**Background**
Machine builders need a coolant pump for drills, boring bars and milling machines. They want a multistage centrifugal pump with its own electric motor, which stands beside the sump or hangs with its wet end in the tank. We expect to sell 5,000 a year.

**Goals**
- At least 3.5 bar at 30 l/min and 2.5 bar at 80 l/min.
- No motor overload at any flow.
- Water-based coolant to 60 °C, with chips up to 2.5 mm.
- Stages replaceable with the motor left in place.
- Seal leakage kept out of the motor.
- No turning part within reach once piped.

**Constraints**
- Bought motor: NEMA 56J, 1 hp, 3450 rpm, three-phase, 240 mm long behind its face. Pilot 114.3 mm; four 3/8-16 holes on 149.2 mm; 15.875 mm shaft ending in a right-hand 7/16-20 thread.
- A start with two phases swapped must not loosen the drive.
- Inlet pressure up to 5 bar; casing for 10 bar working, 15 bar on test.
- The wet end passes a 110 mm tank opening.
- At most 600 mm long and 20 kg.
- Inlet and outlet take 1 NPT fittings.
- Existing bases: shaft axis 95.25 mm up; four 3/8 in bolts at 85.7 x 120.7 mm; two set bolts 76.2 mm apart, 170.2 mm behind the front pair.
- Wet end, without motor, below US$130 to make.
- We have machining, presswork, welding, painting and assembly. Suppliers offer castings in iron, bronze and aluminium, forgings, plastic and rubber mouldings, sheet work, bar, tube and standard parts.

# The design

**Pressure through a 110 mm hole**

The pressure and the tank opening pull against each other. 3.5 bar is 36 m of water. A centrifugal stage gives roughly half of u²/g at shut-off, so one impeller at 3450 rpm would need a tip speed of 26.5 m/s and a diameter of 147 mm. That can't pass the opening, even before it has a casing.

I take impellers of 74 mm. Their tip speed is π x 0.074 x 57.5 = 13.4 m/s, which gives about 9.1 m a stage. Four stages reach 36 m at shut-off, with nothing left for 30 l/min. Five reach 45 m. Four larger impellers of 83 mm would give the same head, but disc friction rises with the fifth power of diameter: 4 x 1.118⁵ is 7.0 against 5, or 40% more. The 1 hp motor can't spare that.

Each impeller has six vanes swept back to about 20 degrees, with a passage 7 mm high at the eye and 4.5 mm at the rim. The tightest place for a chip is the ring between the impeller's rim and the diffuser's wall, about 3.2 mm. The stage pitch is 24 mm.

For the drive I first consider a separate bearing bracket and a flexible coupling. They would add about 100 mm to a pump that is already 533 mm long, and so break the 600 mm limit. I close-couple instead: an iron adapter bolts to the motor face, and the pump shaft screws onto the motor shaft.

**Clamping five stages without loading plastic**

Cast ring sections with tie rods are the usual stage casing. Five iron rings with 7 mm walls and 5 mm floors weigh about 2.5 kg, against 1.2 kg for a steel tube with five pressed bowls, and they mean 25,000 machined castings a year. Cost and mass both favour the tube. It is 304, 91 x 2.3 mm and 174 mm long, with an 88 x 1.5 thread inside each end. It screws onto the adapter's nose, and an iron head screws into its other end and clamps the stack.

At 100 N m the head clamps with about 100 / (0.16 x 0.088) = 7 kN. The pump's own 4.5 bar on an 85.6 mm bowl lifts with 2.6 kN. If 7 kN went through the diffusers' 1.6 mm plastic rims, they would carry 17 MPa in hot coolant for years, which invites creep and cracking. So each bowl, drawn from 0.8 mm 304, has a step on which the next bowl's rim stands. The flat of the step is 0.25 mm wide and bears about 105 MPa, steel on steel, once each rim's inner edge has bedded into the radius at the step's root. The diffusers lie loose inside with about 0.5 mm of end play, and seven small studs on each keep it from turning.

Impellers, covers and diffusers are moulded in PPS with 40% glass. Polycarbonate is cheaper, but amine-rich coolants can crack it. At 25,000 of each a year the tools pay, and moulding gives the vanes without machining. Walls are 1.6 to 3 mm, with 0.6 degrees of draft and a straight pull. A shrouded impeller can't be moulded in one with a straight pull, so the cover is separate and welded on ultrasonically. A plain 304 plate closes the last diffuser's channels against the adapter.

**Where the thrust goes**

About 0.9 bar acts on the ring between each eye's neck and the hub, some 900 mm², so a stage pushes toward the inlet with up to 80 N. Impellers fixed to the shaft would put 400 N on the motor's bearing and need shimming. Mine slide on a hexagon shaft, 11.11 mm across flats, with 1.2 mm of float. Each presses its eye face on a 1 mm PEEK wear ring on its bowl's floor, which also seals the eye. The load on the ring is 80 / 294 = 0.27 MPa.

The motor's torque is 746 / 361 = 2.06 N m, and I allow 6 N m at start. The coupling is turned from 303 bar and screws on the motor's thread. The pump turns clockwise seen from the motor, so the load tightens that thread. For a start on swapped phases I tighten to 10 N m with threadlocker. A 3 mm cross pin drives the shaft: 6 N m across 10 mm is 600 N a side.

The neck of the impeller nearest the inlet is 182 mm from the motor's shoulder. A tilt of 0.1 mm over the 60 mm coupling would grow to 0.3 mm there, while the neck has only 0.4 mm a side in its bowl. A bought polymer bush in the head therefore steadies a 9.8 mm journal with 0.24 mm of play. Three cast webs carry the bush, and the coolant lubricates it. A through bore would leave the turning tip within a finger's reach whenever the inlet is open. The boss is therefore bored blind, with 3 mm of iron left over the tip, and a 2 mm hole feeds coolant through the bush.

**Pressure, leaks and the motor**

I rate the casing at 12.4 bar, the rating of the bought 5/8 in shaft seal. On the 15 bar test the tube's end load is 9.2 kN. With the whole clamp force added, 16.2 kN acts on 365 mm² at the thread's thinnest place, or 44 MPa. Hoop stress at the 1.25 mm mouth is 1.5 x 44.25 / 1.25 = 53 MPa. Both are low for 304. An O-ring of 2.5 mm cord in a 2.05 mm gap seals each end, squeezed 18%.

Adapter and head are sand cast in grey iron, then turned, tapped and painted. Alkaline coolant attacks aluminium, and 5,000 a year doesn't pay for die-casting tools with cores this deep. The castings get draft, fillets and 2.5 mm of stock on their machined end faces. The ports are tapped straight for NPT fittings with sealant, which keeps the tapping simple. A bought bushing reduces the outlet to 3/4 NPT.

Behind the seal the adapter forms a bell. A rubber slinger on the motor shaft throws leakage outward, and a 6 mm hole at the bottom drains it.

**Standing on the old bolts**

The foot is 3 mm steel, stamped and bent, with the base's holes and two keyholes. Two ears go under the lower flange bolts, and a post bolts to a rib on the adapter. Three fixed seats would fight each other, so the post stands 0.3 mm clear and springs to the rib as its bolt tightens. A toothed washer there earths the foot.

**Assembly**

The slinger goes on the motor shaft. The adapter, with seat and O-ring, follows and takes the two upper bolts; then come the foot, its bolts, and the rotating seal. The shaft is pinned into the coupling and the pair screwed on. The plate and five stages slide over it, each as diffuser, welded impeller, wear ring and bowl. Tube, head, port fittings and wiring finish the job.

**Check against the brief**

- Pressure: I estimate 4.2 bar at 30 l/min and 3.0 bar at 83 l/min. To be tested.
- Motor load: missed by my estimate, and to be tested. I estimate 690 W at most for pumping plus about 50 W at the wear rings at full flow, if they run on a film of coolant, against 746 W. The shaft seal's spring adds about 50 N x 0.07 x 3.7 m/s = 13 W, which makes 753 W, so the impellers must be trimmed and the pressure worked out again.
- Chips of 2.5 mm: met in running at the drawn sizes, but closely. The narrowest place is nominally 3.2 mm, and about 2.7 mm with the diffuser lifted and the impeller to one side. The mouldings' tolerances aren't in that and must be worked out. Chips under 2 mm can enter the boss's hole with the coolant and wear the bush and the journal, which has to be tested.
- 60 °C coolant: to be tested. The brief excludes no amine-rich coolant, hence the PPS, but each coolant still needs checking. Recovered pressure lifts each diffuser and dishes its disc toward the impeller. In polycarbonate I estimate 0.35 to 0.67 mm after creep, with about 0.7 mm free. PPS with 40% glass is at least three times as stiff, which leaves at most 0.67 / 3 = 0.22 mm. It costs more, and its shrinkage, its welds, the wear of the PEEK rings against its glass and the disc's dishing have to be tested. Amines attack FKM too, so the O-rings and the shaft seal's rubber have to be tested in these coolants.
- Stage replacement: met. Head and tube unscrew and the stages slide off.
- Leakage: slinger and drain are provided; to be tested.
- Touch: met once the outlet is piped, also when hanging, where the inlet stays open. The boss covers the shaft's tip, and the ring around the boss is about 7 mm wide, too narrow for a 12 mm finger. Through an open outlet a finger reaches the coupling.
- Swapped phases: 10 N m against about 6 N m. To be tested.
- Casing: met by calculation at 10 and 15 bar for the tube; the castings are to be tested. The bought seal is rated for 12.4 bar, so the 15 bar test needs a blank in its place. The castings may hold small shrink voids at the roots of the adapter's rib and the head's hexagon, so I section the first ones and pressure-test every pump.
- Inlet pressure: 5 + 4.5 = 9.5 bar, met for the tube and the seal; the castings wait for their test.
- Opening: met for what hangs in the tank, the tube and head, at 91 mm. The adapter stays above.
- Length and mass: met, 533 mm of 600 and 18.0 kg of 20.
- Motor face: met. Base: height and pattern agree, but 9.65 mm holes leave 3/8 in bolts 0.1 mm of play. Holes and slots must open to the usual 10.3 mm. The two base bolts between the ears need their nuts turned from below.
- 1 NPT ports: met with sealant only, and at the outlet once its reducing bushing is taken out. A straight thread doesn't wedge tight as a tapered one does. Such joints are meant for low pressures, so tightness at 10 bar isn't shown: the ports must be tapped tapered or proved at 15 bar.
- Cost: not costed; the wet end's sum against US$130 is needed before release. Pressed bowls, moulded stages, straight threads and the standard motor serve it.

The pump must never run dry, since coolant lubricates the bush, the wear rings and the seal. When it hangs, the seal sits above the outlet and can trap air; the adapter needs a vent up there, which isn't in the model yet.

To the buyer: the tests of the PPS parts hold up the release of every pump, and so do the changes named above and the wet end's cost.

design.py (build123d, millimetres) builds the pieces and their assembly, and ends with product, the parts list, where each made piece names the folder of its shop programs. Its other words: bodies: what moves as one, the first standing still; joins: how the copies of a body hold; joints: a tree, each at 0 in the pose drawn; after: joints that move first; holds_by: the pair that keeps a setting, or hand, or load; stops: copies that meet at the end of a range; cables: drawn only; order: each copy with the way it comes from, and how far; show: about six seconds of the product at work; set: formed after fitting; along: threaded on before the wire is fixed; yearly: how many are made in a year; spec: the ratings, loads, sizes and flows of such a product; harnesses: wires and cables with their ends, holds and runs, cut to length. Part 1 of 2:

FILE: design.py
"""Five-stage immersion coolant pump, 1 hp, on a NEMA 56J motor. It lies on its foot, or hangs with only its tube in a tank.

Round pieces are built along z, which runs from the motor toward the inlet; their x points up.
"""
from functools import cache
from math import cos, radians, sin, sqrt, tan

from build123d import *


AXIS_HEIGHT = 95.25
STOCK, CAST_DRAFT, CAST_FILLET, EDGE_BREAK = 2.5, 1.2, 3, 0.5  # sand castings
WALL, MOULD_DRAFT = 2, 0.6  # mouldings

# Threads: major diameter, pitch. Pipe threads have the size of their gauge plane; the fittings' taper is left off
# The ports take NPT fittings with sealant, and are tapped straight (NPSC, ASME B1.20.1) in place of tapered
PIPE_1, PIPE_3_4, PIPE_1_2, PIPE_1_4 = (33.2, 2.209), (26.6, 1.814), (21.2, 1.814), (13.6, 1.411)
UNC_3_8, UNC_1_4, UNF_7_16, M5, M4 = (9.525, 1.588), (6.35, 1.27), (11.11, 1.27), (5, 0.8), (4, 0.7)
CASING_THREAD = (88, 1.5)
PORT_DRILL, PORT_TAP_DEPTH, PORT_CHAMFER, PLUG_DRILL, PLUG_TAP_DEPTH = 30.4, 24, 1, 11.5, 17  # the drills leave 79% and 93% of the threads' height

# Motor, NEMA 56J face and shaft
PILOT_D, PILOT_H, BOLT_CIRCLE, BOLT_DEPTH = 114.3, 4, 149.2, 13
MOTOR_SHAFT_D, MOTOR_SHOULDER, MOTOR_SHAFT_END = 15.875, 44.5, 62
SHELL_D, SHELL_FROM, SHELL_TO, MOTOR_L, SHIELD_LUG_R, MOTOR_RIBS_D = 155, 14, 186, 205, 6.5, 168
COWL_D, COWL_FROM, COWL_TO, COWL_T, COWL_SCREWS, COWL_DENT = 177, 188, 240, 1, 196, 3.5
BOX_W, BOX_AT, BOX_FLOOR, BOX_RIM, BOX_WALL = 76, 125, 82, 116, 4  # terminal box, on the far side
LID_SCREWS, LID_T, GASKET_T, GLAND_Y, CABLE_D, EARTH_AT = 64, 2, 1, 99, 8, (4, 0)
GLAND_HUB, GLAND_THREAD_L, LOCK_WASHER_T = 8, 13, 0.8

# Adapter; lengths are from the motor's face
FLANGE_R, FLANGE_T, LUG_R, PAD_D, PAD_TOP, BOLT_HOLE, BOLT_L = 74, 8, 12, 18, 10, 10.5, 22.2
LUG_TIPS_D, DRAIN_D, DRAIN_AT = 169, 6, 12  # the tips are turned with the pilot, and centre the later set-ups
BELL_R, BELL_TOP, BELL_WALL, BODY_R, BODY_TOP, SHOULDER = 61, 24, 7, 47.3, 77, 81
PORT_AT, PORT_BOSS_D, PORT_FACE, PLUG_BOSS_D, PLUG_FACE = 50.8, 50, 52, 24, 52
RIB_W, RIB_STEP_R, RIB_BOLT_R, RIB_TAP_DEPTH = 15, 48.5, 56.5, 15
RECESS_DEPTH, PILOT_PLAY, CHAMBER_D, CHAMBER_FLOOR, NOSE_L, SPIGOT_L, UNDERCUT_D, UNDERCUT_W = 5, 0.04, 70, 26, 24, 3, 83.3, 1
SEAT_D, SEAT_FLOOR, SEAT_H, SEAL_BOSS_D, SEAL_BOSS, SHAFT_HOLE = 31.75, 17.5, 10.3, 44, 12.5, 19  # 5/8 in seal

# Casing; the lands, grooves and threads are measured into the tube from its ends
TUBE_D, TUBE_L, TUBE_BAND, BAND_STEP, BAND_RUN_OUT = 91, 174, 19, 0.2, 12  # the step behind each band is turned, not swaged
TUBE_BORE = 86.4  # sized with the threads' core, so that the bowls and the head's nose stand clear
MOUTH_D, MOUTH_L, LEAD_D, LEAD_L, TUBE_EDGE, TUBE_THREAD_TO, RELIEF_W = 88.5, 9.5, 89.9, 2, 0.1, 22, 3  # 20 degree lead-in
LAND_D, LAND_L, RELIEF_D, THREAD_TO = 88.35, 8, 85.8, 21
ORING_BORE, ORING_CORD, GROOVE_D, GROOVE_FROM, GROOVE_W = 84, 2.5, 84.4, 3.2, 3.3
HEAD_RIM, HEAD_SLOPE, HEAD_L, HEAD_AF, HEAD_THREAD_L, HEAD_TURN = 2.5, 22, 37.5, 47.6, 20, -8
WEBS, WEB_T, WEB_TOP, BOSS_D, BOSS_FACE = 3, 5, 10, 21, -10  # the tip bearing, cast in behind the inlet
BUSH_D, BUSH_L, BUSH_FLANGE_D, BUSH_FLANGE_T, BUSH_GRIP = 12, 15, 18, 1, 0.08
TIP_CAP, TIP_GAP, TIP_BLEED_D = 3, 2, 2  # the boss stays closed over the shaft's tip, out of a finger's reach

# Stages; heights are from the underside of the diffuser
STAGES, PITCH = 5, 24
BOWL_T, BOWL_D, BOWL_NECK_D, BOWL_CORNER, STEP_R, EYE_HOLE = 0.8, 85.6, 83.9, 2.4, 0.3, 38.8
DIFFUSER_D, DIFFUSER_RING, DIFFUSER_H, DIFFUSER_DISC_D, DIFFUSER_HOLE = 83.7, 2.6, 8.5, 62, 17.5
DIFFUSER_DISC_T, COLLAR_AT = 2.6, 3  # the pressure that the return vanes recover dishes the disc toward the impeller
RIM_T, RIM_PLAY, STUD_AT, STUD_D, STUD_L, STUD_HOLE = 1.6, 0.5, (38, 12.9), 1.9, 3, 2.4
RETURN_VANES, RETURN_VANE = 7, [(21, 42), (30.5, 30), (40.4, 0)]  # radius, angle; they turn the swirl nearly radial
IMPELLER_D, DISC_AT, HUB_D, HUB_L, HUB_AF, EYE_D, EYE_TOP = 74, 11, 17, 22.5, 11.25, 34, 24.6
WEAR_D, WEAR_BORE, WEAR_T, EYE_FACE_D, FLOAT = 45, 38.4, 1, 43, 1.2  # each impeller floats on the shaft until its eye face seals on the wear ring
VANES, VANE, VANE_TIP_W, VANE_EYE_W, WELD_DEPTH = 6, [(19, 0), (28, -49), (35.3, -79)], 4.5, 7, 0.5  # swept back, 20 degrees at both ends
RIDGE_W, RIDGE_H, WELD_GROOVE, VANE_ROOT_R = 0.5, 0.4, 2.2, 0.6
PLATE_T, PLATE_HOLE = 1.5, 42

# Drive
SHAFT_AF, JOURNAL_D, SPIGOT_D, SHAFT_SPIGOT_L, JOURNAL_L = 11.11, 10, 10, 22, 20
SPIGOT_PLAY, JOURNAL_PLAY, HUB_GAP = 0.03, 0.2, 2
PIN_D, PIN_L, PIN_AT = 3, 24, 14
COUPLING_D, COUPLING_NOSE_D, COUPLING_CONE, COUPLING_TAP_DEPTH, FLATS_AF, FLATS_L = 25, 17, 9, 21, 19, 20
SLINGER_D, SLINGER_HOLE, SLINGER_T, SLINGER_AT = 34, 15.4, 2, 7

# Foot, in the product's frame; its bends have no stiffening darts
FOOT_T, BEND_R, FOOT_FRONT, FOOT_REAR, FOOT_HALF = 3, 3, -91.5, 123, 70  # the flat sole
LIP_H, CORNER_RADII, CORNER_DROP, CORNER_TIP, SEAM, RELIEF_SLOT = 4.5, (11, 22), 2.8, 3.5, 0.4, 3.2  # the rim is folded round each corner to a seam
EAR_H, EAR_REAR, EAR_HEEL, TAB_FROM, TAB_R = 46, 20, 61, 15, 9.5
POST_HALF, POST_TOP_HALF, POST_BOLT_HOLE, WINDOW_GAP, WINDOW_END = 37, 19, 7, 3, -19
POST_RELIEF = 0.3  # the ears' tabs seat first, and the post springs to the rib
HOLE_D, HOLE_X, HOLE_ALONG, HOLE_ACROSS = 9.65, -73.2, 85.7, 120.7
KEY_D, KEY_X, KEY_END, KEY_ACROSS = 22.2, 81, 97, 76.2

NOSE_END = SHOULDER + NOSE_L
STACK_AT = NOSE_END + PLATE_T
STACK_END = STACK_AT + STAGES * PITCH
TUBE_END = SHOULDER + TUBE_L
BOWL_LAP = SPIGOT_L + PLATE_T
RIM_TOP = PITCH - BOWL_LAP - BOWL_T - RIM_PLAY
HEAD_SEAT = STACK_END - TUBE_END
HEAD_NOSE = HEAD_SEAT - BOWL_CORNER
SHAFT_AT = STACK_AT - HUB_GAP
COUPLING_L = SHAFT_AT - MOTOR_SHOULDER
SHAFT_TIP = TUBE_END + WEB_TOP - TIP_CAP - TIP_GAP - SHAFT_AT
HEX_L = SHAFT_TIP - JOURNAL_L
BOLT_XY = BOLT_CIRCLE / 2 * sin(radians(45))
BOLTS = [(x, y) for x in (BOLT_XY, -BOLT_XY) for y in (-BOLT_XY, BOLT_XY)]
STUDS = PolarLocations(STUD_AT[0], RETURN_VANES, STUD_AT[1]).locations
UP = (Align.CENTER, Align.CENTER, Align.MIN)
DOWN = (Align.CENTER, Align.CENTER, Align.MAX)


def polar(r, angle):
    return r * cos(radians(angle)), r * sin(radians(angle))


def lean(length, angle):
    return length * tan(radians(angle))


def outline(corners):
    """A face through corners (u, v) or (u, v, radius)."""
    with BuildSketch() as face:
        Polygon(*[c[:2] for c in corners], align=None)
        for u, v, radius in [c for c in corners if len(c) == 3]:
            fillet(face.vertices().sort_by_distance((u, v, 0))[0], radius)
    return face.sketch


def turned(corners):
    """A body of revolution about z through corners (r, z) or (r, z, radius)."""
    with BuildPart() as body:
        with BuildSketch(Plane.XZ):
            add(outline(corners))
        revolve(axis=Axis.Z)
    return body.part


def ring(outside, inside, z0, z1):
    return turned([(inside / 2, z0), (outside / 2, z0), (outside / 2, z1), (inside / 2, z1)])


def vanes(curve, count, width):
    """Evenly spaced vanes on an arc through three polar points."""
    with BuildSketch() as face:
        with PolarLocations(0, count):
            SlotArc(Edge.make_three_point_arc(*[polar(*p) for p in curve]), width)
    return face.sketch


def hex_head(af, height):
    with BuildPart() as head:
        with BuildSketch():
            RegularPolygon(af / 2, 6, major_radius=False)
        extrude(amount=height)
        add(turned([(0, 0), (0.6 * af, 0), (0.6 * af, height - 0.07 * af), (0.48 * af, height), (0, height)]), mode=Mode.INTERSECT)
    return head.part


# Castings

def gland(end, way):
    """Land, O-ring groove, relief and thread of a spigot that runs into the tube from z = end."""
    land, groove, relief, major = LAND_D / 2, GROOVE_D / 2, RELIEF_D / 2, CASING_THREAD[0] / 2
    steps = [(land, GROOVE_FROM), (groove, GROOVE_FROM), (groove, GROOVE_FROM + GROOVE_W), (land, GROOVE_FROM + GROOVE_W),
             (land, LAND_L), (relief, LAND_L), (relief, LAND_L + RELIEF_W), (major, LAND_L + RELIEF_W),
             (major, THREAD_TO - 1), (relief, THREAD_TO)]
    return [(r, end + way * depth) for r, depth in steps]


def side_boss(d, face, angle):
    """A pipe boss on the body, drawn back into the bell so that it leaves the sand."""
    back = PORT_AT - BELL_TOP + BELL_WALL
    plane = Plane((face, 0, PORT_AT), x_dir=(0, 1, 0), z_dir=(1, 0, lean(1, CAST_DRAFT)))
    with BuildPart() as boss:
        with BuildSketch(plane):
            with BuildLine():
                end = CenterArc((0, 0), d / 2, CAST_DRAFT, 180 - 2 * CAST_DRAFT)
                root = d / 2 + lean(back, CAST_DRAFT)
                Polyline(end @ 1, (-root, -back), (root, -back), end @ 0)
            make_face()
        extrude(amount=-face / 2)
        fillet(boss.faces().sort_by(Axis.X)[-1].edges().sort_by(Axis.Z)[1:], 2)
    return boss.part.rotate(Axis.Z, angle)


@cache
def adapter_form():
    """The adapter's outside as cast, with stock."""
    top = NOSE_END + STOCK
    side_r = ((FLANGE_R - BOLT_XY) ** 2 + BOLT_XY**2 - LUG_R**2) / (2 * (FLANGE_R - BOLT_XY - LUG_R))  # touches two lugs
    with BuildPart() as form:
        with BuildSketch(Plane.XY.offset(-STOCK)) as flange:
            Rectangle(3 * FLANGE_R, 3 * FLANGE_R)
            for angle in range(0, 360, 90):
                with Locations(polar(side_r - FLANGE_R, angle)):
                    Circle(side_r, mode=Mode.INTERSECT)
            fillet(flange.vertices().sort_by_distance((0, 0, 0))[-4:], LUG_R)
        extrude(amount=STOCK + FLANGE_T, taper=CAST_DRAFT)
        fillet(form.faces().sort_by(Axis.Z)[-1].edges(), 1.5)
        add(turned([(0, 0), (BELL_R + 4, 0), (BELL_R + 4, FLANGE_T), (BELL_R, FLANGE_T, CAST_FILLET), (BELL_R - 0.4, BELL_TOP, 7),
                    (BODY_R, BELL_TOP, CAST_FILLET), (BODY_R - lean(top - BELL_TOP, CAST_DRAFT), top), (0, top)]))
        for boss in side_boss(PORT_BOSS_D, PORT_FACE, 0), side_boss(PLUG_BOSS_D, PLUG_FACE, -90):
            add(boss)
            fillet(form.edges(Select.NEW), CAST_FILLET - 0.5)
        with BuildSketch(Plane.XY.offset(FLANGE_T - 1)):  # rib for the foot's front bolt
            with Locations((10 - RIB_BOLT_R, 0)):
                SlotCenterToCenter(20, RIB_W + 2 * lean(BODY_TOP - FLANGE_T, CAST_DRAFT))
        extrude(amount=BODY_TOP + STOCK - FLANGE_T + 1, taper=CAST_DRAFT)
        fillet(form.edges(Select.NEW).filter_by(lambda edge: edge.length > BODY_TOP / 2), 2)
        with Locations([(x, y, FLANGE_T - 2) for x, y in BOLTS]):  # bolt pads
            Cone(PAD_D / 2 + 0.2, PAD_D / 2, PAD_TOP - FLANGE_T + 4, align=UP)
    return form.part


def adapter_cores():
    """The discharge chamber and the hollow of the bell, with their prints."""
    top, inside, roof = NOSE_END + 40, BELL_R - BELL_WALL, BELL_TOP - BELL_WALL
    return [turned([(0, CHAMBER_FLOOR), (CHAMBER_D / 2 - 1, CHAMBER_FLOOR, 5), (CHAMBER_D / 2, NOSE_END + STOCK), (CHAMBER_D / 2 - 2, top), (0, top)]),
            turned([(0, -25), (inside - 1, -25), (inside + 0.7, -STOCK), (inside, roof, 4), (SEAL_BOSS_D / 2 + 3, roof, CAST_FILLET),
                    (SEAL_BOSS_D / 2, SEAL_BOSS, 2.5), (0, SEAL_BOSS)])]


def make_adapter():
    far = FLANGE_R + LUG_R + 5
    with BuildPart() as adapter:
        add(adapter_form())
        add(adapter_cores(), mode=Mode.SUBTRACT)
        split(bisect_by=Plane.XY)
        Cylinder((PILOT_D + PILOT_PLAY) / 2, RECESS_DEPTH, align=UP, mode=Mode.SUBTRACT)  # NEMA 56J pilot
        Cone(PILOT_D / 2 + 0.5, PILOT_D / 2 - 0.5, 1, align=UP, mode=Mode.SUBTRACT)
        add(ring(2 * far, LUG_TIPS_D, 0, PAD_TOP), mode=Mode.SUBTRACT)
        chamfer(adapter.faces().sort_by(Axis.Z)[0].outer_wire().edges(), EDGE_BREAK)
        add(turned([(far, BODY_TOP), (RIB_STEP_R, BODY_TOP), (RIB_STEP_R, SHOULDER), (LAND_D / 2, SHOULDER), *gland(SHOULDER, 1),
                    (BOWL_NECK_D / 2, NOSE_END - SPIGOT_L), (BOWL_NECK_D / 2, NOSE_END), (0, NOSE_END), (0, NOSE_END + 5), (far, NOSE_END + 5)]), mode=Mode.SUBTRACT)
        add(ring(TUBE_BORE, UNDERCUT_D, NOSE_END - SPIGOT_L, NOSE_END - SPIGOT_L + UNDERCUT_W), mode=Mode.SUBTRACT)  # lets the last bowl's rim seat
        add(turned([(0, 0), (SHAFT_HOLE / 2, 0), (SHAFT_HOLE / 2, SEAT_FLOOR), (SEAT_D / 2, SEAT_FLOOR), (SEAT_D / 2, CHAMBER_FLOOR - 1.2),
                    (SEAT_D / 2 + 0.7, CHAMBER_FLOOR), (0, CHAMBER_FLOOR)]), mode=Mode.SUBTRACT)  # seal pocket
        with Locations([(x, y, PAD_TOP) for x, y in BOLTS]):
            Cylinder(PAD_D / 2 + 1, 5, align=UP, mode=Mode.SUBTRACT)
            Hole(BOLT_HOLE / 2, PAD_TOP)
        with Locations((-RIB_BOLT_R, 0, BODY_TOP)):
            Cylinder(UNC_1_4[0] / 2, RIB_TAP_DEPTH, align=DOWN, mode=Mode.SUBTRACT)
            Cylinder((UNC_1_4[0] - UNC_1_4[1]) / 2, RIB_TAP_DEPTH + 4, align=DOWN, mode=Mode.SUBTRACT)
        with Locations((0, 0, NOSE_END)), Locations(STUDS):  # for the last diffuser's studs
            Hole(STUD_HOLE / 2, STUD_L)
        with Locations(Plane((-BELL_R, 0, DRAIN_AT), z_dir=(-1, 0, 0))):  # what the seal leaks runs out at the bottom
            Cylinder(DRAIN_D / 2, 4 * BELL_WALL, mode=Mode.SUBTRACT)
        with Locations(Plane((PORT_FACE + 1, 0, PORT_AT), z_dir=(1, 0, 0))):  # outlet, for 1 NPT
            CounterSinkHole(PIPE_1[0] / 2, PIPE_1[0] / 2 + PORT_CHAMFER + 1, PORT_TAP_DEPTH + 1, 90)
        with Locations(Plane((0, -PLUG_FACE - 1, PORT_AT), z_dir=(0, -1, 0))):  # vent, for 1/4 NPT
            CounterSinkHole(PIPE_1_4[0] / 2, PIPE_1_4[0] / 2 + 1.5, PLUG_TAP_DEPTH + 1, 90)
            Hole(PLUG_DRILL / 2, PLUG_FACE / 2)
    return adapter.part


@cache
def head_form():
    """The head's outside as cast, with stock; z = 0 is the tube's end."""
    rim, top = LAND_D / 2 + STOCK, HEAD_L + STOCK
    with BuildPart() as form:
        add(turned([(0, HEAD_NOSE - STOCK), (rim - 0.7, HEAD_NOSE - STOCK), (rim, HEAD_RIM - lean(STOCK, HEAD_SLOPE)),
                    (0, HEAD_RIM + lean(LAND_D / 2, HEAD_SLOPE))]))
        with BuildSketch() as hexagon:
            RegularPolygon(HEAD_AF / 2 + lean(HEAD_L, CAST_DRAFT), 6, major_radius=False)
            fillet(hexagon.vertices(), CAST_FILLET)
        extrude(amount=top, taper=CAST_DRAFT)
        fillet(form.edges(Select.NEW), CAST_FILLET + 1)
    return form.part


def bearing_spider():
    """The tip bearing's boss and webs as cast, with stock."""
    low = BOSS_FACE - STOCK
    with BuildPart() as spider:
        with BuildSketch(Plane.XY.offset(WEB_TOP)) as plan:
            Circle(BOSS_D / 2 + 0.3)
            with PolarLocations(CHAMBER_D / 4 + 3, WEBS, 90):
                Rectangle(CHAMBER_D / 2, WEB_T + 0.6)
            fillet(plan.vertices().sort_by_distance((0, 0, 0))[:2 * WEBS], CAST_FILLET)
        extrude(amount=low - WEB_TOP, taper=CAST_DRAFT)
        add(turned([(BOSS_D / 2 - 1, low), (TUBE_D / 2, low), (TUBE_D / 2, WEB_TOP)]), mode=Mode.SUBTRACT)
    return spider.part


def head_cores():
    """The suction chamber and the inlet, with their prints; they meet on top of the webs."""
    bottom, throat, r = HEAD_NOSE - 22, HEAD_L - HEAD_THREAD_L, PIPE_1[0] / 2
    chamber = turned([(0, bottom), (CHAMBER_D / 2 - 1.5, bottom), (CHAMBER_D / 2, HEAD_NOSE - STOCK), (CHAMBER_D / 2 - 0.7, -3, 3),
                      (r + 1.5, 4.5, 4), (r + 1.3, WEB_TOP), (0, WEB_TOP)])
    return [chamber - bearing_spider(),
            turned([(0, WEB_TOP), (r + 1.3, WEB_TOP), (r + 1, throat, 3), (r - 4, throat + 4, 3), (r - 4.5, HEAD_L + STOCK), (r - 5.5, HEAD_L + 25), (0, HEAD_L + 25)])]


def make_head():
    far, nose, neck = TUBE_D, RELIEF_D / 2, BOWL_NECK_D / 2
    with BuildPart() as head:
        add(head_form())
        add(head_cores(), mode=Mode.SUBTRACT)
        split(bisect_by=Plane.XY.offset(HEAD_L), keep=Keep.BOTTOM)
        chamfer(head.faces().sort_by(Axis.Z)[-1].outer_wire().edges(), EDGE_BREAK)
        add(turned([(far, 5), (LAND_D / 2, 5), *gland(0, -1), (nose, HEAD_NOSE), (neck, HEAD_NOSE), (neck, HEAD_SEAT, BOWL_CORNER - 0.01),
                    (0, HEAD_SEAT), (0, HEAD_NOSE - 5), (far, HEAD_NOSE - 5)]), mode=Mode.SUBTRACT)  # its seat centres and clamps the first bowl
        with Locations(Plane((0, 0, BOSS_FACE - STOCK), z_dir=(0, 0, -1))):
            CounterBoreHole(BUSH_D / 2, BUSH_FLANGE_D / 2 + 3, STOCK, STOCK + WEB_TOP - TIP_CAP - BOSS_FACE)  # H7 for the bush, flat-bottomed
        with Locations((0, 0, WEB_TOP)):
            Hole(TIP_BLEED_D / 2, TIP_CAP + 1)  # feeds coolant through the bush
        with Locations((0, 0, BOSS_FACE)):
            Cone(BUSH_D / 2 + 0.5, BUSH_D / 2, 0.5, align=UP, mode=Mode.SUBTRACT)
        with Locations((0, 0, HEAD_L)):
            CounterSinkHole(PIPE_1[0] / 2, PIPE_1[0] / 2 + PORT_CHAMFER, HEAD_THREAD_L + 2, 90)  # inlet, for 1 NPT
    return head.part


def make_tube():
    outside, major, mouth = TUBE_D / 2, CASING_THREAD[0] / 2, MOUTH_D / 2
    end = [(outside - TUBE_EDGE, 0), (LEAD_D / 2, 0), (mouth, LEAD_L), (mouth, MOUTH_L), (major, MOUTH_L + 0.25), (major, TUBE_THREAD_TO + RELIEF_W),
           (TUBE_BORE / 2, TUBE_THREAD_TO + RELIEF_W)]
    band = [(outside, TUBE_L - TUBE_EDGE), (outside, TUBE_L - TUBE_BAND), (outside - BAND_STEP, TUBE_L - TUBE_BAND - 0.5),
            (outside, TUBE_L - TUBE_BAND - BAND_RUN_OUT)]
    return turned([*end, *[(r, TUBE_L - z) for r, z in reversed(end)], *band, *[(r, TUBE_L - z) for r, z in reversed(band)]])


# Stages

def bowl_line(inset):
    """The bowl's outside from floor to rim, or a line that lies inset inside it. The next bowl's rim stands on the step, steel on steel."""
    neck, skirt, step = BOWL_NECK_D / 2 - inset, BOWL_D / 2 - inset, PITCH - BOWL_LAP - inset
    return [(neck, PITCH - inset, BOWL_CORNER - inset), (neck, step, STEP_R), (skirt, step, STEP_R), (skirt, -BOWL_LAP, 0.1)]


def make_bowl():
    with BuildPart() as bowl:
        add(turned([(EYE_HOLE / 2, PITCH), *bowl_line(0), *reversed(bowl_line(BOWL_T)), (EYE_HOLE / 2, PITCH - BOWL_T)]))
        with Locations(STUDS):
            Hole(STUD_HOLE / 2)
    return bowl.part


def make_diffuser():
    """It lies unclamped under its bowl's step."""
    r, rim, hole, stop, under = DIFFUSER_D / 2, DIFFUSER_D / 2 - RIM_T, DIFFUSER_HOLE / 2, DISC_AT - FLOAT, DIFFUSER_H - DIFFUSER_DISC_T
    with BuildPart() as diffuser:
        add(turned([(0, 0), (r - lean(RIM_TOP, MOULD_DRAFT), 0), (r, RIM_TOP), (rim, RIM_TOP), (rim - 0.1, DIFFUSER_H, 0.8), (0, DIFFUSER_H)]))
        with BuildSketch() as channels:
            Circle(r - DIFFUSER_RING)
            add(vanes(RETURN_VANE, RETURN_VANES, WALL), mode=Mode.SUBTRACT)
            fillet(channels.vertices().group_by(lambda v: round(Vector(v).length))[-1], 1)
        extrude(amount=DIFFUSER_H, taper=MOULD_DRAFT, mode=Mode.SUBTRACT)
        with BuildSketch(mode=Mode.PRIVATE) as lobe:
            with BuildLine():
                arc = ThreePointArc(*[polar(*p) for p in RETURN_VANE])
                Polyline(arc @ 1, (0, 0), arc @ 0)
            make_face()
        with BuildSketch(Plane.XY.offset(DIFFUSER_H)):  # disc, open at the rim ahead of each vane
            with PolarLocations(0, RETURN_VANES):
                add(lobe.sketch)
            Circle(DIFFUSER_DISC_D / 2)
            Circle(hole + 1, mode=Mode.SUBTRACT)
        extrude(amount=-DIFFUSER_DISC_T)
        add(turned([(hole, DIFFUSER_H), (hole + lean(DIFFUSER_H - COLLAR_AT, MOULD_DRAFT), COLLAR_AT), (hole + DIFFUSER_DISC_T, COLLAR_AT),
                    (hole + 3, under, 1), (hole + 5, under), (hole + 3, DIFFUSER_H), (hole + WALL, stop),
                    (hole + 0.7, stop), (hole, stop - 0.7)]))  # stiffens the disc, throttles the hub and stops the impeller when it floats back
        with Locations(STUDS):  # one on each vane keys it to the floor that it lies on
            Cone(STUD_D / 2 - 0.05, STUD_D / 2, STUD_L, align=DOWN)
    return diffuser.part


def cover_line(rise):
    """The cover's underside from eye to rim, or a line that lies so much higher."""
    return [(EYE_D / 2, DISC_AT + WALL + VANE_EYE_W + rise), (IMPELLER_D / 2, DISC_AT + WALL + VANE_TIP_W + rise)]


def impeller_vanes(width):
    with BuildPart() as blades:
        with BuildSketch(Plane.XY.offset(DISC_AT + WALL)):
            add(vanes(VANE, VANES, width))
        extrude(amount=VANE_EYE_W + WALL, taper=MOULD_DRAFT)
        add(turned([*cover_line(WELD_DEPTH), (IMPELLER_D / 2, 0), (EYE_D / 2, 0)]), mode=Mode.INTERSECT)
    return blades.part


def weld_ridges():
    """The energy directors, as moulded."""
    (eye, high), (rim, low) = cover_line(WELD_DEPTH)
    arc = Edge.make_three_point_arc(*[polar(*p) for p in VANE])
    with BuildPart() as ridge:
        for t in [k / 8 for k in range(9)]:
            z = high + (low - high) * ((arc @ t).length - eye) / (rim - eye)
            with BuildSketch(Plane(arc @ t + (0, 0, z), x_dir=(0, 0, 1), z_dir=arc % t)):
                Polygon((RIDGE_H, 0), (-RIDGE_H, RIDGE_W), (-RIDGE_H, -RIDGE_W), align=None)
        loft()
    return PolarLocations(0, VANES) * ridge.part


def weld_beads():
    """The ridges once they have melted into the play of the cover's grooves."""
    return impeller_vanes(WELD_GROOVE) - turned([*cover_line(0), (IMPELLER_D / 2, 0), (EYE_D / 2, 0)])


def make_impeller(welded=True):
    hub, top = HUB_D / 2, DISC_AT + WALL
    with BuildPart() as impeller:
        add(turned([(0, 0), (hub - lean(DISC_AT, MOULD_DRAFT), 0), (hub, DISC_AT, 1), (IMPELLER_D / 2, DISC_AT), (IMPELLER_D / 2, top),
                    (hub, top, 1.5), (hub - lean(HUB_L - top, MOULD_DRAFT), HUB_L), (0, HUB_L)]))
        add(impeller_vanes(WALL))
        fillet(impeller.edges(Select.LAST).filter_by_position(Axis.Z, top - 0.1, top + 0.1), VANE_ROOT_R)
        add(weld_beads() if welded else weld_ridges())
        with BuildSketch(Plane.XY.offset(top)):  # slides on the 7/16 in hexagon; cored from both ends
            RegularPolygon(HUB_AF / 2, 6, major_radius=False)
        extrude(amount=HUB_L, both=True, taper=-MOULD_DRAFT, mode=Mode.SUBTRACT)
    return impeller.part


def make_cover():
    (eye, throat), rim = cover_line(0)
    neck, edge, face = eye + WALL, EYE_FACE_D / 2, PITCH - BOWL_T - WEAR_T
    root = throat + WALL - (edge + 1 - eye) * (VANE_EYE_W - VANE_TIP_W) / (rim[0] - eye)
    with BuildPart() as cover:
        add(turned([(eye, throat, 0.8), rim, cover_line(WALL)[1], (edge + 1, root), (edge, face), (neck, face), (neck, EYE_TOP), (eye - 0.05, EYE_TOP)]))
        add(impeller_vanes(WELD_GROOVE), mode=Mode.SUBTRACT)  # grooves locate the vanes for welding
    return cover.part


def make_wear_ring():
    return ring(WEAR_D, WEAR_BORE, 0, WEAR_T)


def make_plate():
    with BuildPart() as plate:
        add(ring(BOWL_NECK_D, PLATE_HOLE, 0, PLATE_T))
        with Locations(STUDS):
            Hole(STUD_HOLE / 2)
    return plate.part


# Drive

def make_coupling():
    r, nose = COUPLING_D / 2, COUPLING_NOSE_D / 2
    with BuildPart() as coupling:
        add(turned([(UNF_7_16[0] / 2 + 0.5, 0), (r - 0.5, 0), (r, 0.5), (r, COUPLING_L - COUPLING_CONE), (nose, COUPLING_L),
                    (SPIGOT_D / 2 + 0.6, COUPLING_L), (SPIGOT_D / 2, COUPLING_L - 0.6), (SPIGOT_D / 2, COUPLING_TAP_DEPTH),
                    (UNF_7_16[0] / 2, COUPLING_TAP_DEPTH), (UNF_7_16[0] / 2, 0.5)]))  # 7/16-20 for the 56J shaft
        with Locations((0, 0, COUPLING_L)), GridLocations(0, FLATS_AF + r, 1, 2):  # for a 3/4 in crowfoot spanner
            Box(COUPLING_D, r, FLATS_L, align=DOWN, mode=Mode.SUBTRACT)
        with Locations(Plane((r, 0, COUPLING_L - PIN_AT), z_dir=(1, 0, 0))):
            Hole(PIN_D / 2)
    return coupling.part


def make_shaft():
    spigot, journal, end = (SPIGOT_D - SPIGOT_PLAY) / 2, (JOURNAL_D - JOURNAL_PLAY) / 2, -SHAFT_SPIGOT_L
    with BuildPart() as shaft:
        with BuildSketch():
            RegularPolygon(SHAFT_AF / 2, 6, major_radius=False)
        extrude(amount=HEX_L)
        add(turned([(0, end), (spigot - 0.6, end), (spigot, end + 0.6), (spigot, 0), (journal, HEX_L), (journal, SHAFT_TIP - 0.6),
                    (journal - 0.6, SHAFT_TIP), (0, SHAFT_TIP)]))
        with Locations(Plane((0, 0, -PIN_AT), z_dir=(1, 0, 0))):
            Hole(PIN_D / 2)
    return shaft.part


def make_slinger():
    return ring(SLINGER_D, SLINGER_HOLE, 0, SLINGER_T)


# Foot. Each flange is drawn with u along its bend and v away from it.

def after_bend(root, radius=BEND_R):
    """The outer face of the flange that a bend turns up square from the plane root."""
    r = radius + FOOT_T
    return Plane(root.location * Pos(0, r, r) * Rot(90, 0, 0))


SIDE_FROM, SIDE_TO = FOOT_FRONT + CORNER_RADII[0] - BEND_R, FOOT_REAR - CORNER_RADII[1] + BEND_R
END_HALVES = [FOOT_HALF + BEND_R - r - CORNER_TIP - SEAM for r in CORNER_RADII]
EAR_FRONT = BEND_R - PAD_TOP
POST_FACE = BODY_TOP + POST_RELIEF + FOOT_T
POST_X = -POST_FACE - BEND_R
SIDE_ROOT = Plane((0, FOOT_HALF, 0))
TAB_ON_SIDE = Pos(EAR_FRONT, 0) * Rot(0, 0, 90)
CORNERS_ON_SIDE = [Pos(x, (LIP_H - CORNER_DROP) / 2) * Rot(0, 0, turn) for x, turn in ((SIDE_FROM, 90), (SIDE_TO, -90))]
TAB_ROOT, *CORNER_ROOTS = [Plane(after_bend(SIDE_ROOT).location * place) for place in (TAB_ON_SIDE, *CORNERS_ON_SIDE)]
POST_ROOT = Plane(Pos(POST_X, 0) * Rot(0, 0, -90))
END_ROOTS = [Plane(Pos(FOOT_FRONT, 0) * Rot(0, 0, 90)), Plane(Pos(FOOT_REAR, 0) * Rot(0, 0, -90))]


def sole_face():
    wide, narrow = POST_HALF + WINDOW_GAP, POST_TOP_HALF + WINDOW_GAP
    window = [(POST_X - 1.5, POST_HALF), (POST_X - 1.5, wide, 1.4), (POST_X + 7, wide), (WINDOW_END, narrow - 1, 2)]
    front, rear = [[(x, lip + RELIEF_SLOT), (x + out, lip + RELIEF_SLOT), (x + out, FOOT_HALF, r - 5)]  # its corners reach out to the rim
                   for x, out, lip, r in zip((FOOT_FRONT, FOOT_REAR), (-BEND_R, BEND_R), END_HALVES, CORNER_RADII)]
    half = front + rear[::-1]
    with BuildSketch() as sole:
        add(outline(half + [(x, -y, *r) for x, y, *r in reversed(half)]))
        with BuildSketch(mode=Mode.SUBTRACT):
            add(outline([(POST_X, POST_HALF), *window, *[(x, -y, *r) for x, y, *r in reversed(window)], (POST_X, -POST_HALF)]))
            with Locations((WINDOW_END + TUBE_D / 2 - 3, 0)):
                Circle(TUBE_D / 2, mode=Mode.SUBTRACT)
        with Locations((HOLE_X + HOLE_ALONG / 2, 0)), GridLocations(HOLE_ALONG, HOLE_ACROSS, 2, 2):
            Circle(HOLE_D / 2, mode=Mode.SUBTRACT)
        with Locations((KEY_X, 0)), GridLocations(0, KEY_ACROSS, 1, 2):
            Circle(KEY_D / 2, mode=Mode.SUBTRACT)
            SlotCenterPoint((0.5 * (KEY_END - KEY_X), 0), (KEY_END - KEY_X, 0), HOLE_D, mode=Mode.SUBTRACT)
    return sole.sketch


def side_face():
    relief = EAR_FRONT + 3
    return outline([(SIDE_FROM, 0), (SIDE_TO, 0), (SIDE_TO, LIP_H), (EAR_HEEL, LIP_H, 4), (EAR_REAR, EAR_H, 4), (EAR_FRONT, EAR_H),
                    (EAR_FRONT, TAB_FROM), (relief, TAB_FROM, 2), (relief, LIP_H, 4), (SIDE_FROM, LIP_H)])


def tab_face():
    u, v, _ = after_bend(TAB_ROOT).to_local_coords(Vector(-PAD_TOP, BOLT_XY, AXIS_HEIGHT - BOLT_XY))
    with BuildSketch() as tab:
        add(outline([(TAB_FROM, 0), (EAR_H, 0), (EAR_H, v + TAB_R, TAB_R - 2), (u - TAB_R / 2, v + TAB_R, TAB_R - 2), (TAB_FROM, 6, 4)]))
        with Locations((u, v)):
            Circle(BOLT_HOLE / 2, mode=Mode.SUBTRACT)
    return tab.sketch


def post_face():
    axis = AXIS_HEIGHT - BEND_R - FOOT_T
    top = axis - sqrt(RIB_STEP_R**2 - POST_TOP_HALF**2) + 1
    with BuildSketch() as post:
        add(outline([(-POST_HALF, 0), (POST_HALF, 0), (POST_TOP_HALF, top), (-POST_TOP_HALF, top)]))
        with Locations((0, axis)):
            Circle(RIB_STEP_R + 0.5, mode=Mode.SUBTRACT)
        fillet(post.vertices().group_by(Axis.Y)[-1], 2)
        with Locations((0, axis - RIB_BOLT_R)):
            Circle(POST_BOLT_HOLE / 2, mode=Mode.SUBTRACT)
    return post.sketch


def lip_face(width, height):
    return outline([(-width / 2, 0), (width / 2, 0), (width / 2, height), (-width / 2, height)])


def flange(root, face, radius=BEND_R):
    """A bend from the plane root, and the flange that follows it."""
    line = face.edges().sort_by(Axis.Y)[0]
    with BuildPart() as bent:
        with BuildSketch(Plane(root.location * Rot(90, 0, 0))):
            with Locations((line.center().X, FOOT_T / 2)):
                Rectangle(line.length, FOOT_T)
        revolve(axis=Axis(root.origin + root.z_dir * (radius + FOOT_T), root.x_dir), revolution_arc=90)
        with BuildSketch(after_bend(root, radius)):
            add(face)
        extrude(amount=FOOT_T)
    return bent.part


def make_foot():
    with BuildPart() as foot:
        add(flange(SIDE_ROOT, side_face()))
        add(flange(TAB_ROOT, tab_face()))
        add([flange(root, lip_face(LIP_H + CORNER_DROP, CORNER_TIP), r) for root, r in zip(CORNER_ROOTS, CORNER_RADII)])
        mirror(about=Plane.XZ)
        with BuildSketch():
            add(sole_face())
        extrude(amount=FOOT_T)
        add(flange(POST_ROOT, post_face()))
        add([flange(root, lip_face(2 * half, LIP_H)) for root, half in zip(END_ROOTS, END_HALVES)])
    return foot.part


# Bought parts

COWL_SCREW_PLACES = [Rot(0, 0, a) * Pos(COWL_D / 2 - COWL_DENT, 0, -COWL_SCREWS) * Rot(0, 90, 0) for a in range(45, 360, 90)]
BOX = Pos(0, BOX_RIM, -BOX_AT) * Rot(-90, 0, 0)
LID_SCREW_PLACES = [BOX * place for place in GridLocations(LID_SCREWS, LID_SCREWS, 2, 2)]
EARTH_PLACE = BOX * Pos(*EARTH_AT, BOX_FLOOR - BOX_RIM)
GLAND_PLACE = Pos(-BOX_W / 2, GLAND_Y, -BOX_AT) * Rot(0, -90, 0)


def box_mouth():
    with BuildSketch() as mouth:
        Rectangle(BOX_W - 2 * BOX_WALL, BOX_W - 2 * BOX_WALL)
        with GridLocations(BOX_W - 8, BOX_W - 8, 2, 2):
            Circle(7.5, mode=Mode.SUBTRACT)
    return mouth.sketch


def make_motor():
    r = SHELL_D / 2
    seams = [p for z in (-SHELL_FROM, -SHELL_TO) for p in ((r, z + 0.5), (r - 0.6, z), (r, z - 0.5))]
    with BuildPart() as motor:
        add(turned([(8, 3), (20, 3), (22, -2), (50, -2), (50, PILOT_H), (PILOT_D / 2 - 0.5, PILOT_H), (PILOT_D / 2, PILOT_H - 0.5), (PILOT_D / 2, 0),
                    (r, 0, 1), *seams, (r, -MOTOR_L, 6), (8, -MOTOR_L)]))
        with BuildSketch() as shield:  # the end shield swells to take the flange's bolts
            Circle(r - 1)
            with Locations(BOLTS):
                Circle(SHIELD_LUG_R)
            fillet(shield.vertices(), r / 2)
            Circle(PILOT_D / 2, mode=Mode.SUBTRACT)
        extrude(amount=0.5 - SHELL_FROM)
        with Locations((0, 0, -4)), PolarLocations(r - 15, 4):
            Box(34, 12, 10, align=UP, mode=Mode.SUBTRACT)  # notches in the end shield
        with Locations(BOLTS):
            Hole(UNC_3_8[0] / 2, BOLT_DEPTH)
        with Locations((0, 0, -COWL_SCREWS)):
            with PolarLocations(r, 4, 45):
                Box(COWL_D - SHELL_D - 2 * (COWL_DENT + COWL_T), 16, 14)  # lugs for the fan cover
            with PolarLocations(r, 16, 11.25):
                Box(MOTOR_RIBS_D - SHELL_D, 2.5, 14)  # cooling ribs
        with Locations(COWL_SCREW_PLACES):
            Hole(M5[0] / 2, 11)
        with BuildSketch(BOX):
            RectangleRounded(BOX_W, BOX_W, 6)
        extrude(amount=r - 12 - BOX_RIM)
        with BuildSketch(BOX):
            add(box_mouth())
        extrude(amount=BOX_FLOOR - BOX_RIM, mode=Mode.SUBTRACT)
        with Locations(*LID_SCREW_PLACES, EARTH_PLACE):
            Cylinder(M4[0] / 2, 10, align=DOWN, mode=Mode.SUBTRACT)
        with Locations(GLAND_PLACE):
            Cylinder(13.5, GLAND_HUB, align=DOWN)
            Hole(PIPE_1_2[0] / 2, GLAND_HUB + 1)
    return motor.part


def make_lid(thickness=LID_T):
    with BuildPart() as lid:
        with BuildSketch():
            RectangleRounded(BOX_W, BOX_W, 6)
            with GridLocations(LID_SCREWS, LID_SCREWS, 2, 2):
                Circle(2.25, mode=Mode.SUBTRACT)
        extrude(amount=thickness)
    return lid.part


def make_gasket():
    with BuildPart() as gasket:
        add(make_lid(GASKET_T))
        extrude(box_mouth(), GASKET_T, both=True, mode=Mode.SUBTRACT)
    return gasket.part


def make_lock_washer(outside, inside):
    with BuildPart() as washer:
        add(ring(outside, inside, 0, LOCK_WASHER_T))
        with PolarLocations(outside / 2, 8):
            Box(1.8, 1, 2, mode=Mode.SUBTRACT)
    return washer.part


def make_gland():
    with BuildPart() as grip:
        add(make_bolt(PIPE_1_2[0], GLAND_THREAD_L, 24, 5))
        add(turned([(0, 5), (11.5, 5), (11.5, 22, 6), (0, 22)]))
        Hole(CABLE_D / 2)
    return grip.part


def cowl_form(inset):
    """The fan cover's outside with a seat pressed in for each screw, or a body that lies inset inside it."""
    r = COWL_D / 2 - inset
    with BuildPart() as form:
        add(turned([(0, inset - COWL_TO), (r, inset - COWL_TO, 12 - inset), (r, -COWL_FROM), (0, -COWL_FROM)]))
        with BuildSketch(*[place * Pos(-7, 0, -inset) for place in COWL_SCREW_PLACES]):
            RectangleRounded(30 + inset, 16 + inset, 5)
        extrude(amount=2 * COWL_DENT, taper=-50, mode=Mode.SUBTRACT)
    return form.part


def make_cowl():
    r = COWL_D / 2
    with BuildPart() as cowl:
        add(cowl_form(0))
        add(cowl_form(COWL_T), mode=Mode.SUBTRACT)
        with BuildSketch(Plane.XY.offset(-COWL_TO)):  # grille
            for slot in range(68, 20, -9):
                Circle(slot + 2.5)
                Circle(slot - 2.5, mode=Mode.SUBTRACT)
            with PolarLocations(r / 2, 8):
                Rectangle(r, 5, mode=Mode.SUBTRACT)
            Circle(5.5)
        extrude(amount=COWL_T, mode=Mode.SUBTRACT)
        with Locations(COWL_SCREW_PLACES):
            Hole(2.75, 3)
    return cowl.part


def make_motor_shaft():
    r, tip = MOTOR_SHAFT_D / 2, UNF_7_16[0] / 2
    with BuildPart() as shaft:
        add(turned([(0, MOTOR_SHAFT_END), (tip - 0.7, MOTOR_SHAFT_END), (tip, MOTOR_SHAFT_END - 0.7), (tip, MOTOR_SHOULDER), (r - 0.5, MOTOR_SHOULDER),
                    (r, MOTOR_SHOULDER - 1), (r, -MOTOR_L - 0.2), (15, -MOTOR_L - 0.2), (15, -MOTOR_L - 4), (62, -MOTOR_L - 4), (62, -MOTOR_L - 6),
                    (15, -MOTOR_L - 6), (15, -MOTOR_L - 26), (0, -MOTOR_L - 26)]))
        with Locations((0, 0, -MOTOR_L - 15)), PolarLocations(43, 9):  # fan
            Box(60, 2, 20)
        with Locations((0, 0, -MOTOR_L - 26)):  # a screwdriver holds the shaft here, through the fan cover
            Box(MOTOR_SHAFT_D, 2, 6, mode=Mode.SUBTRACT)
    return shaft.part


def make_bolt(d, length, af, head):
    with BuildPart() as bolt:
        add(hex_head(af, head))
        add(turned([(0, 0), (d / 2, 0), (d / 2, 0.7 - length), (d / 2 - 0.7, -length), (0, -length)]))
    return bolt.part


def make_bushing():
    with BuildPart() as bushing:
        add(make_bolt(PIPE_1[0], 25, 35, 5))
        Hole(11.5)
        with Locations((0, 0, 5)):
            CounterSinkHole(PIPE_3_4[0] / 2, PIPE_3_4[0] / 2 + 1, 16, 90)
    return bushing.part


def make_oring():
    return Torus((ORING_BORE + ORING_CORD) / 2, ORING_CORD / 2)


def make_seal_cup():
    r = SEAT_D / 2 + 0.4  # squeezed into its pocket
    return turned([(11, 0), (r, 0, 0.8), (r, 7), (14, 7), (14, 1.5), (11, 1.5)])


def make_seal_seat():
    return ring(28, 17.5, 1.5, SEAT_H)


def make_seal_ring():
    return turned([(9, 0), (11.5, 0), (11.5, 1.5), (13.5, 1.5), (13.5, 4), (9, 4)])


def make_seal_bellows():
    grip, end = MOTOR_SHAFT_D / 2 - 0.25, MOTOR_SHOULDER - SEAT_FLOOR - SEAT_H
    return turned([(9, 4), (13.5, 4), (13.5, 5), (10.3, 5), (10.3, 7), (9.5, 8.5), (10.3, 10), (10.3, end - 1), (13.5, end - 1), (13.5, end),
                   (grip, end), (grip, 11), (9, 10), (8.3, 8.5), (9, 7)])


def make_seal_retainer():
    return turned([(10.3, 0), (14.5, 0), (14.5, 0.5), (10.8, 0.5), (10.8, 2), (10.3, 2)])


def make_seal_spring():
    """Fitted 9.7 long; 19 when free."""
    path = Helix(3.5, 7.7, 12.4, center=(0, 0, 1))
    with BuildPart() as spring:
        with BuildSketch(Plane(path @ 0, z_dir=path % 0)):
            Circle(1)
        sweep(path=path, is_frenet=True)
    return spring.part


def make_bush():
    bore, r, end = JOURNAL_D / 2 + 0.02, (BUSH_D + BUSH_GRIP) / 2, BUSH_L - BUSH_FLANGE_T
    return turned([(bore, -BUSH_FLANGE_T), (BUSH_FLANGE_D / 2, -BUSH_FLANGE_T), (BUSH_FLANGE_D / 2, 0), (r, 0), (r, end - 0.8), (r - 0.45, end), (bore, end)])


def make_pin():
    with BuildPart() as pin:
        add(ring(PIN_D, PIN_D - 1.2, -PIN_L / 2, PIN_L / 2))
        with Locations((0, -PIN_D / 2)):
            Box(0.4, PIN_D, PIN_L, mode=Mode.SUBTRACT)
    return pin.part


def at(z, x=0, y=0):
    """A place z ahead of the motor's face, x above the axis and y behind it."""
    return Pos(0, 0, AXIS_HEIGHT) * Rot(0, -90, 0) * Pos(x, y, z)

if __name__ == "__main__":
    stages = [at(STACK_AT + k * PITCH) for k in range(STAGES)]
    diffuser, impeller, cover, bowl = make_diffuser(), make_impeller(), make_cover(), make_bowl()
    bolt, oring, retainer = make_bolt(UNC_3_8[0], BOLT_L, 14.3, 6), make_oring(), make_seal_retainer()
    seal, groove, upward = SEAT_FLOOR + SEAT_H, GROOVE_FROM + GROOVE_W / 2, Rot(0, 90, 0)
    assembly = Compound(children=[
        at(0) * make_adapter(),  # Adapter-1
        at(0) * make_motor(),  # Motor-1
        at(0) * make_motor_shaft(),  # Motor shaft-1
        at(0) * make_cowl(),  # Fan cover-1
        *[at(0) * place * make_bolt(M5[0], 8, 8, 3.5) for place in COWL_SCREW_PLACES],  # Cover screw
        at(0) * EARTH_PLACE * make_lock_washer(8, 4.3),  # Earth lock washer-1
        at(0) * EARTH_PLACE * Pos(0, 0, LOCK_WASHER_T) * make_bolt(M4[0], 8, 7, 2.8),  # Earth screw-1
        at(0) * GLAND_PLACE * Pos(0, 0, GLAND_THREAD_L - GLAND_HUB) * make_gland(),  # Cable gland-1
        at(0) * BOX * make_gasket(),  # Lid gasket-1
        at(0) * BOX * Pos(0, 0, GASKET_T) * make_lid(),  # Terminal lid-1
        *[at(0) * place * Pos(0, 0, GASKET_T + LID_T) * make_bolt(M4[0], 10, 7, 2.8) for place in LID_SCREW_PLACES],  # Lid screw
        at(SLINGER_AT) * make_slinger(),  # Slinger-1
        at(SEAT_FLOOR) * make_seal_cup(),  # Seal cup-1
        at(SEAT_FLOOR) * make_seal_seat(),  # Seal seat-1
        at(seal) * make_seal_ring(),  # Seal ring-1
        at(seal) * make_seal_bellows(),  # Seal bellows-1
        at(seal + 5) * retainer,  # Seal retainer-1
        at(MOTOR_SHOULDER - 1) * Rot(180, 0, 0) * retainer,  # Seal retainer-2
        at(seal + 5.5) * make_seal_spring(),  # Seal spring-1
        at(MOTOR_SHOULDER) * make_coupling(),  # Coupling-1
        at(SHAFT_AT - PIN_AT) * upward * make_pin(),  # Spring pin-1
        at(SHAFT_AT) * make_shaft(),  # Shaft-1
        at(NOSE_END) * make_plate(),  # Stack plate-1
        *[stage * diffuser for stage in stages],  # Diffuser
        *[stage * impeller for stage in stages],  # Impeller
        *[stage * cover for stage in stages],  # Impeller cover
        *[stage * Pos(0, 0, PITCH - BOWL_T - WEAR_T) * make_wear_ring() for stage in stages],  # Wear ring
        *[stage * bowl for stage in stages],  # Bowl
        at(TUBE_END + BOSS_FACE) * make_bush(),  # Tip bush-1
        *[at(z) * oring for z in (SHOULDER + groove, TUBE_END - groove)],  # O-ring
        at(SHOULDER) * make_tube(),  # Tube-1
        at(TUBE_END) * Rot(0, 0, HEAD_TURN) * make_head(),  # Head-1
        at(PORT_AT, PORT_FACE + 13) * upward * make_bushing(),  # Port bushing-1
        at(PORT_AT, 0, -PLUG_FACE - 8) * Rot(90, 0, 0) * make_bolt(PIPE_1_4[0], 15, 14.3, 5.5),  # Side plug-1
        Pos(0, 0, 0) * make_foot(),  # Foot-1
        *[at(PAD_TOP + FOOT_T * (x < 0), x, y) * bolt for x, y in BOLTS],  # Flange bolt
        at(POST_FACE, -RIB_BOLT_R) * make_lock_washer(11, 6.4),  # Foot lock washer-1
        at(POST_FACE + LOCK_WASHER_T, -RIB_BOLT_R) * make_bolt(UNC_1_4[0], 15.9, 11.1, 4),  # Foot bolt-1
    ])


def thread(size, male, start, end):
    return {"male": male, "d": size[0], "pitch": size[1], "from": start, "to": end}


def along_z(size, male, start, end, x=0, y=0):
    return thread(size, male, [x, y, start], [x, y, end])


def tapped(size, place, depth):
    return thread(size, False, place.position, (place * Pos(0, 0, -depth)).position)


def made(folder, material, finish, *threads):
    return {"folder": folder, "material": material, "finish": finish, **({"threads": threads} if threads else {})}


def bought(name, material, finish, *threads, **more):
    return {"bought": name, "material": material, "finish": finish, **({"threads": threads} if threads else {}), **more}


def put(*copies, way=(-1, 0, 0), travel=150):
    return {"put": copies, "from": way, "travel": travel}


def every(name, count):
    return [f"{name}-{k + 1}" for k in range(count)]


def in_box(along, out, up):
    """A point in the terminal box, from the middle of its floor."""
    return [BOX_AT + along, BOX_FLOOR + out, AXIS_HEIGHT + up]


PHASES, AMPS = {1: "brown", 2: "black", 3: "grey"}, 1.6
MOTOR = "induction motor NEMA 56J, 1 hp, 746 W, 3450 rpm, 208-230/460 V three-phase, TEFC, IP55"
SEAT = "mechanical seal seat 5/8 in, ceramic in an FKM cup"
SEAL = "mechanical seal head 5/8 in, carbon, FKM bellows, stainless spring 50 N, for 12.4 bar"
BLUE, DARK, STAINLESS = "#2f86d6 paint", "#2b3040 paint", "stainless steel"
SEAL_HEAD = ["Seal ring-1", "Seal bellows-1", *every("Seal retainer", 2), "Seal spring-1"]
NUMBERS = range(1, STAGES + 1)

product = {
    "name": "Multistage immersion coolant pump",
    "yearly": 5000,
    "pieces": {
        "Adapter": made("adapter", "cast iron", BLUE, along_z(CASING_THREAD, True, SHOULDER + LAND_L + RELIEF_W, SHOULDER + THREAD_TO),
                        thread(PIPE_1, False, [PORT_FACE, 0, PORT_AT], [CHAMBER_D / 2, 0, PORT_AT]),
                        thread(PIPE_1_4, False, [0, -PLUG_FACE, PORT_AT], [0, PLUG_TAP_DEPTH - PLUG_FACE, PORT_AT]),
                        along_z(UNC_1_4, False, BODY_TOP, BODY_TOP - RIB_TAP_DEPTH, -RIB_BOLT_R)),
        "Head": made("head", "cast iron", BLUE, along_z(CASING_THREAD, True, -LAND_L - RELIEF_W, -THREAD_TO),
                     along_z(PIPE_1, False, HEAD_L, HEAD_L - HEAD_THREAD_L)),
        "Tube": made("tube", "stainless steel 304", STAINLESS, along_z(CASING_THREAD, False, MOUTH_L, TUBE_THREAD_TO),
                     along_z(CASING_THREAD, False, TUBE_L - MOUTH_L, TUBE_L - TUBE_THREAD_TO)),
        "Bowl": made("bowl", "stainless steel 304", STAINLESS),
        "Stack plate": made("stack_plate", "stainless steel 304", STAINLESS),
        "Diffuser": made("diffuser", "PPS GF40", "black plastic"),
        "Impeller": {**made("impeller", "PPS GF40", "dark grey plastic"), "set": True},
        "Impeller cover": made("impeller_cover", "PPS GF40", "dark grey plastic"),
        "Wear ring": made("wear_ring", "PEEK", "black plastic"),  # bearing grade, filled with carbon and PTFE
        "Coupling": made("coupling", "stainless steel 303", STAINLESS, along_z(UNF_7_16, False, 0, COUPLING_TAP_DEPTH)),
        "Shaft": made("shaft", "stainless steel 303", STAINLESS),
        "Slinger": made("slinger", "rubber NBR", "black rubber"),
        "Foot": made("foot", "mild steel S235", DARK),
        "Motor": bought(MOTOR, "mild steel", DARK, *[along_z(UNC_3_8, False, 0, -BOLT_DEPTH, x, y) for x, y in BOLTS],
                        *[tapped(M4, place, 10) for place in (*LID_SCREW_PLACES, EARTH_PLACE)], tapped(PIPE_1_2, GLAND_PLACE, GLAND_HUB),
                        *[tapped(M5, place * Pos(0, 0, -COWL_T), 10) for place in COWL_SCREW_PLACES], grams=9500),
        "Motor shaft": bought(MOTOR, "stainless steel 303", STAINLESS, along_z(UNF_7_16, True, MOTOR_SHOULDER, MOTOR_SHAFT_END)),
        "Fan cover": bought(MOTOR, "mild steel", DARK),
        "Cover screw": bought("ISO4017 M5x8", "steel", "zinc steel"),
        "Terminal lid": bought("terminal box lid 76 x 76", "mild steel", DARK),
        "Lid gasket": bought("terminal box gasket 76 x 76, 1.25 thick when free", "rubber NBR", "black rubber"),
        "Lid screw": bought("ISO4017 M4x10", "steel", "zinc steel"),
        "Earth screw": bought("ISO4017 M4x8", "steel", "zinc steel"),
        "Earth lock washer": bought("toothed lock washer DIN 6797 A 4.3", "spring steel", "zinc steel"),
        "Cable gland": bought("cable gland 1/2 NPT, cable 6 to 12 mm, nylon, IP68", "PA6", "black plastic", along_z(PIPE_1_2, True, 0, -GLAND_THREAD_L)),
        "Seal cup": bought(SEAT, "rubber FKM", "black rubber"),
        "Seal seat": bought(SEAT, "alumina ceramic", "white ceramic"),
        "Seal ring": bought(SEAL, "graphite", "black"),
        "Seal bellows": bought(SEAL, "rubber FKM", "black rubber"),
        "Seal retainer": bought(SEAL, "stainless steel 304", STAINLESS),
        "Seal spring": bought(SEAL, "stainless spring steel 301", STAINLESS),
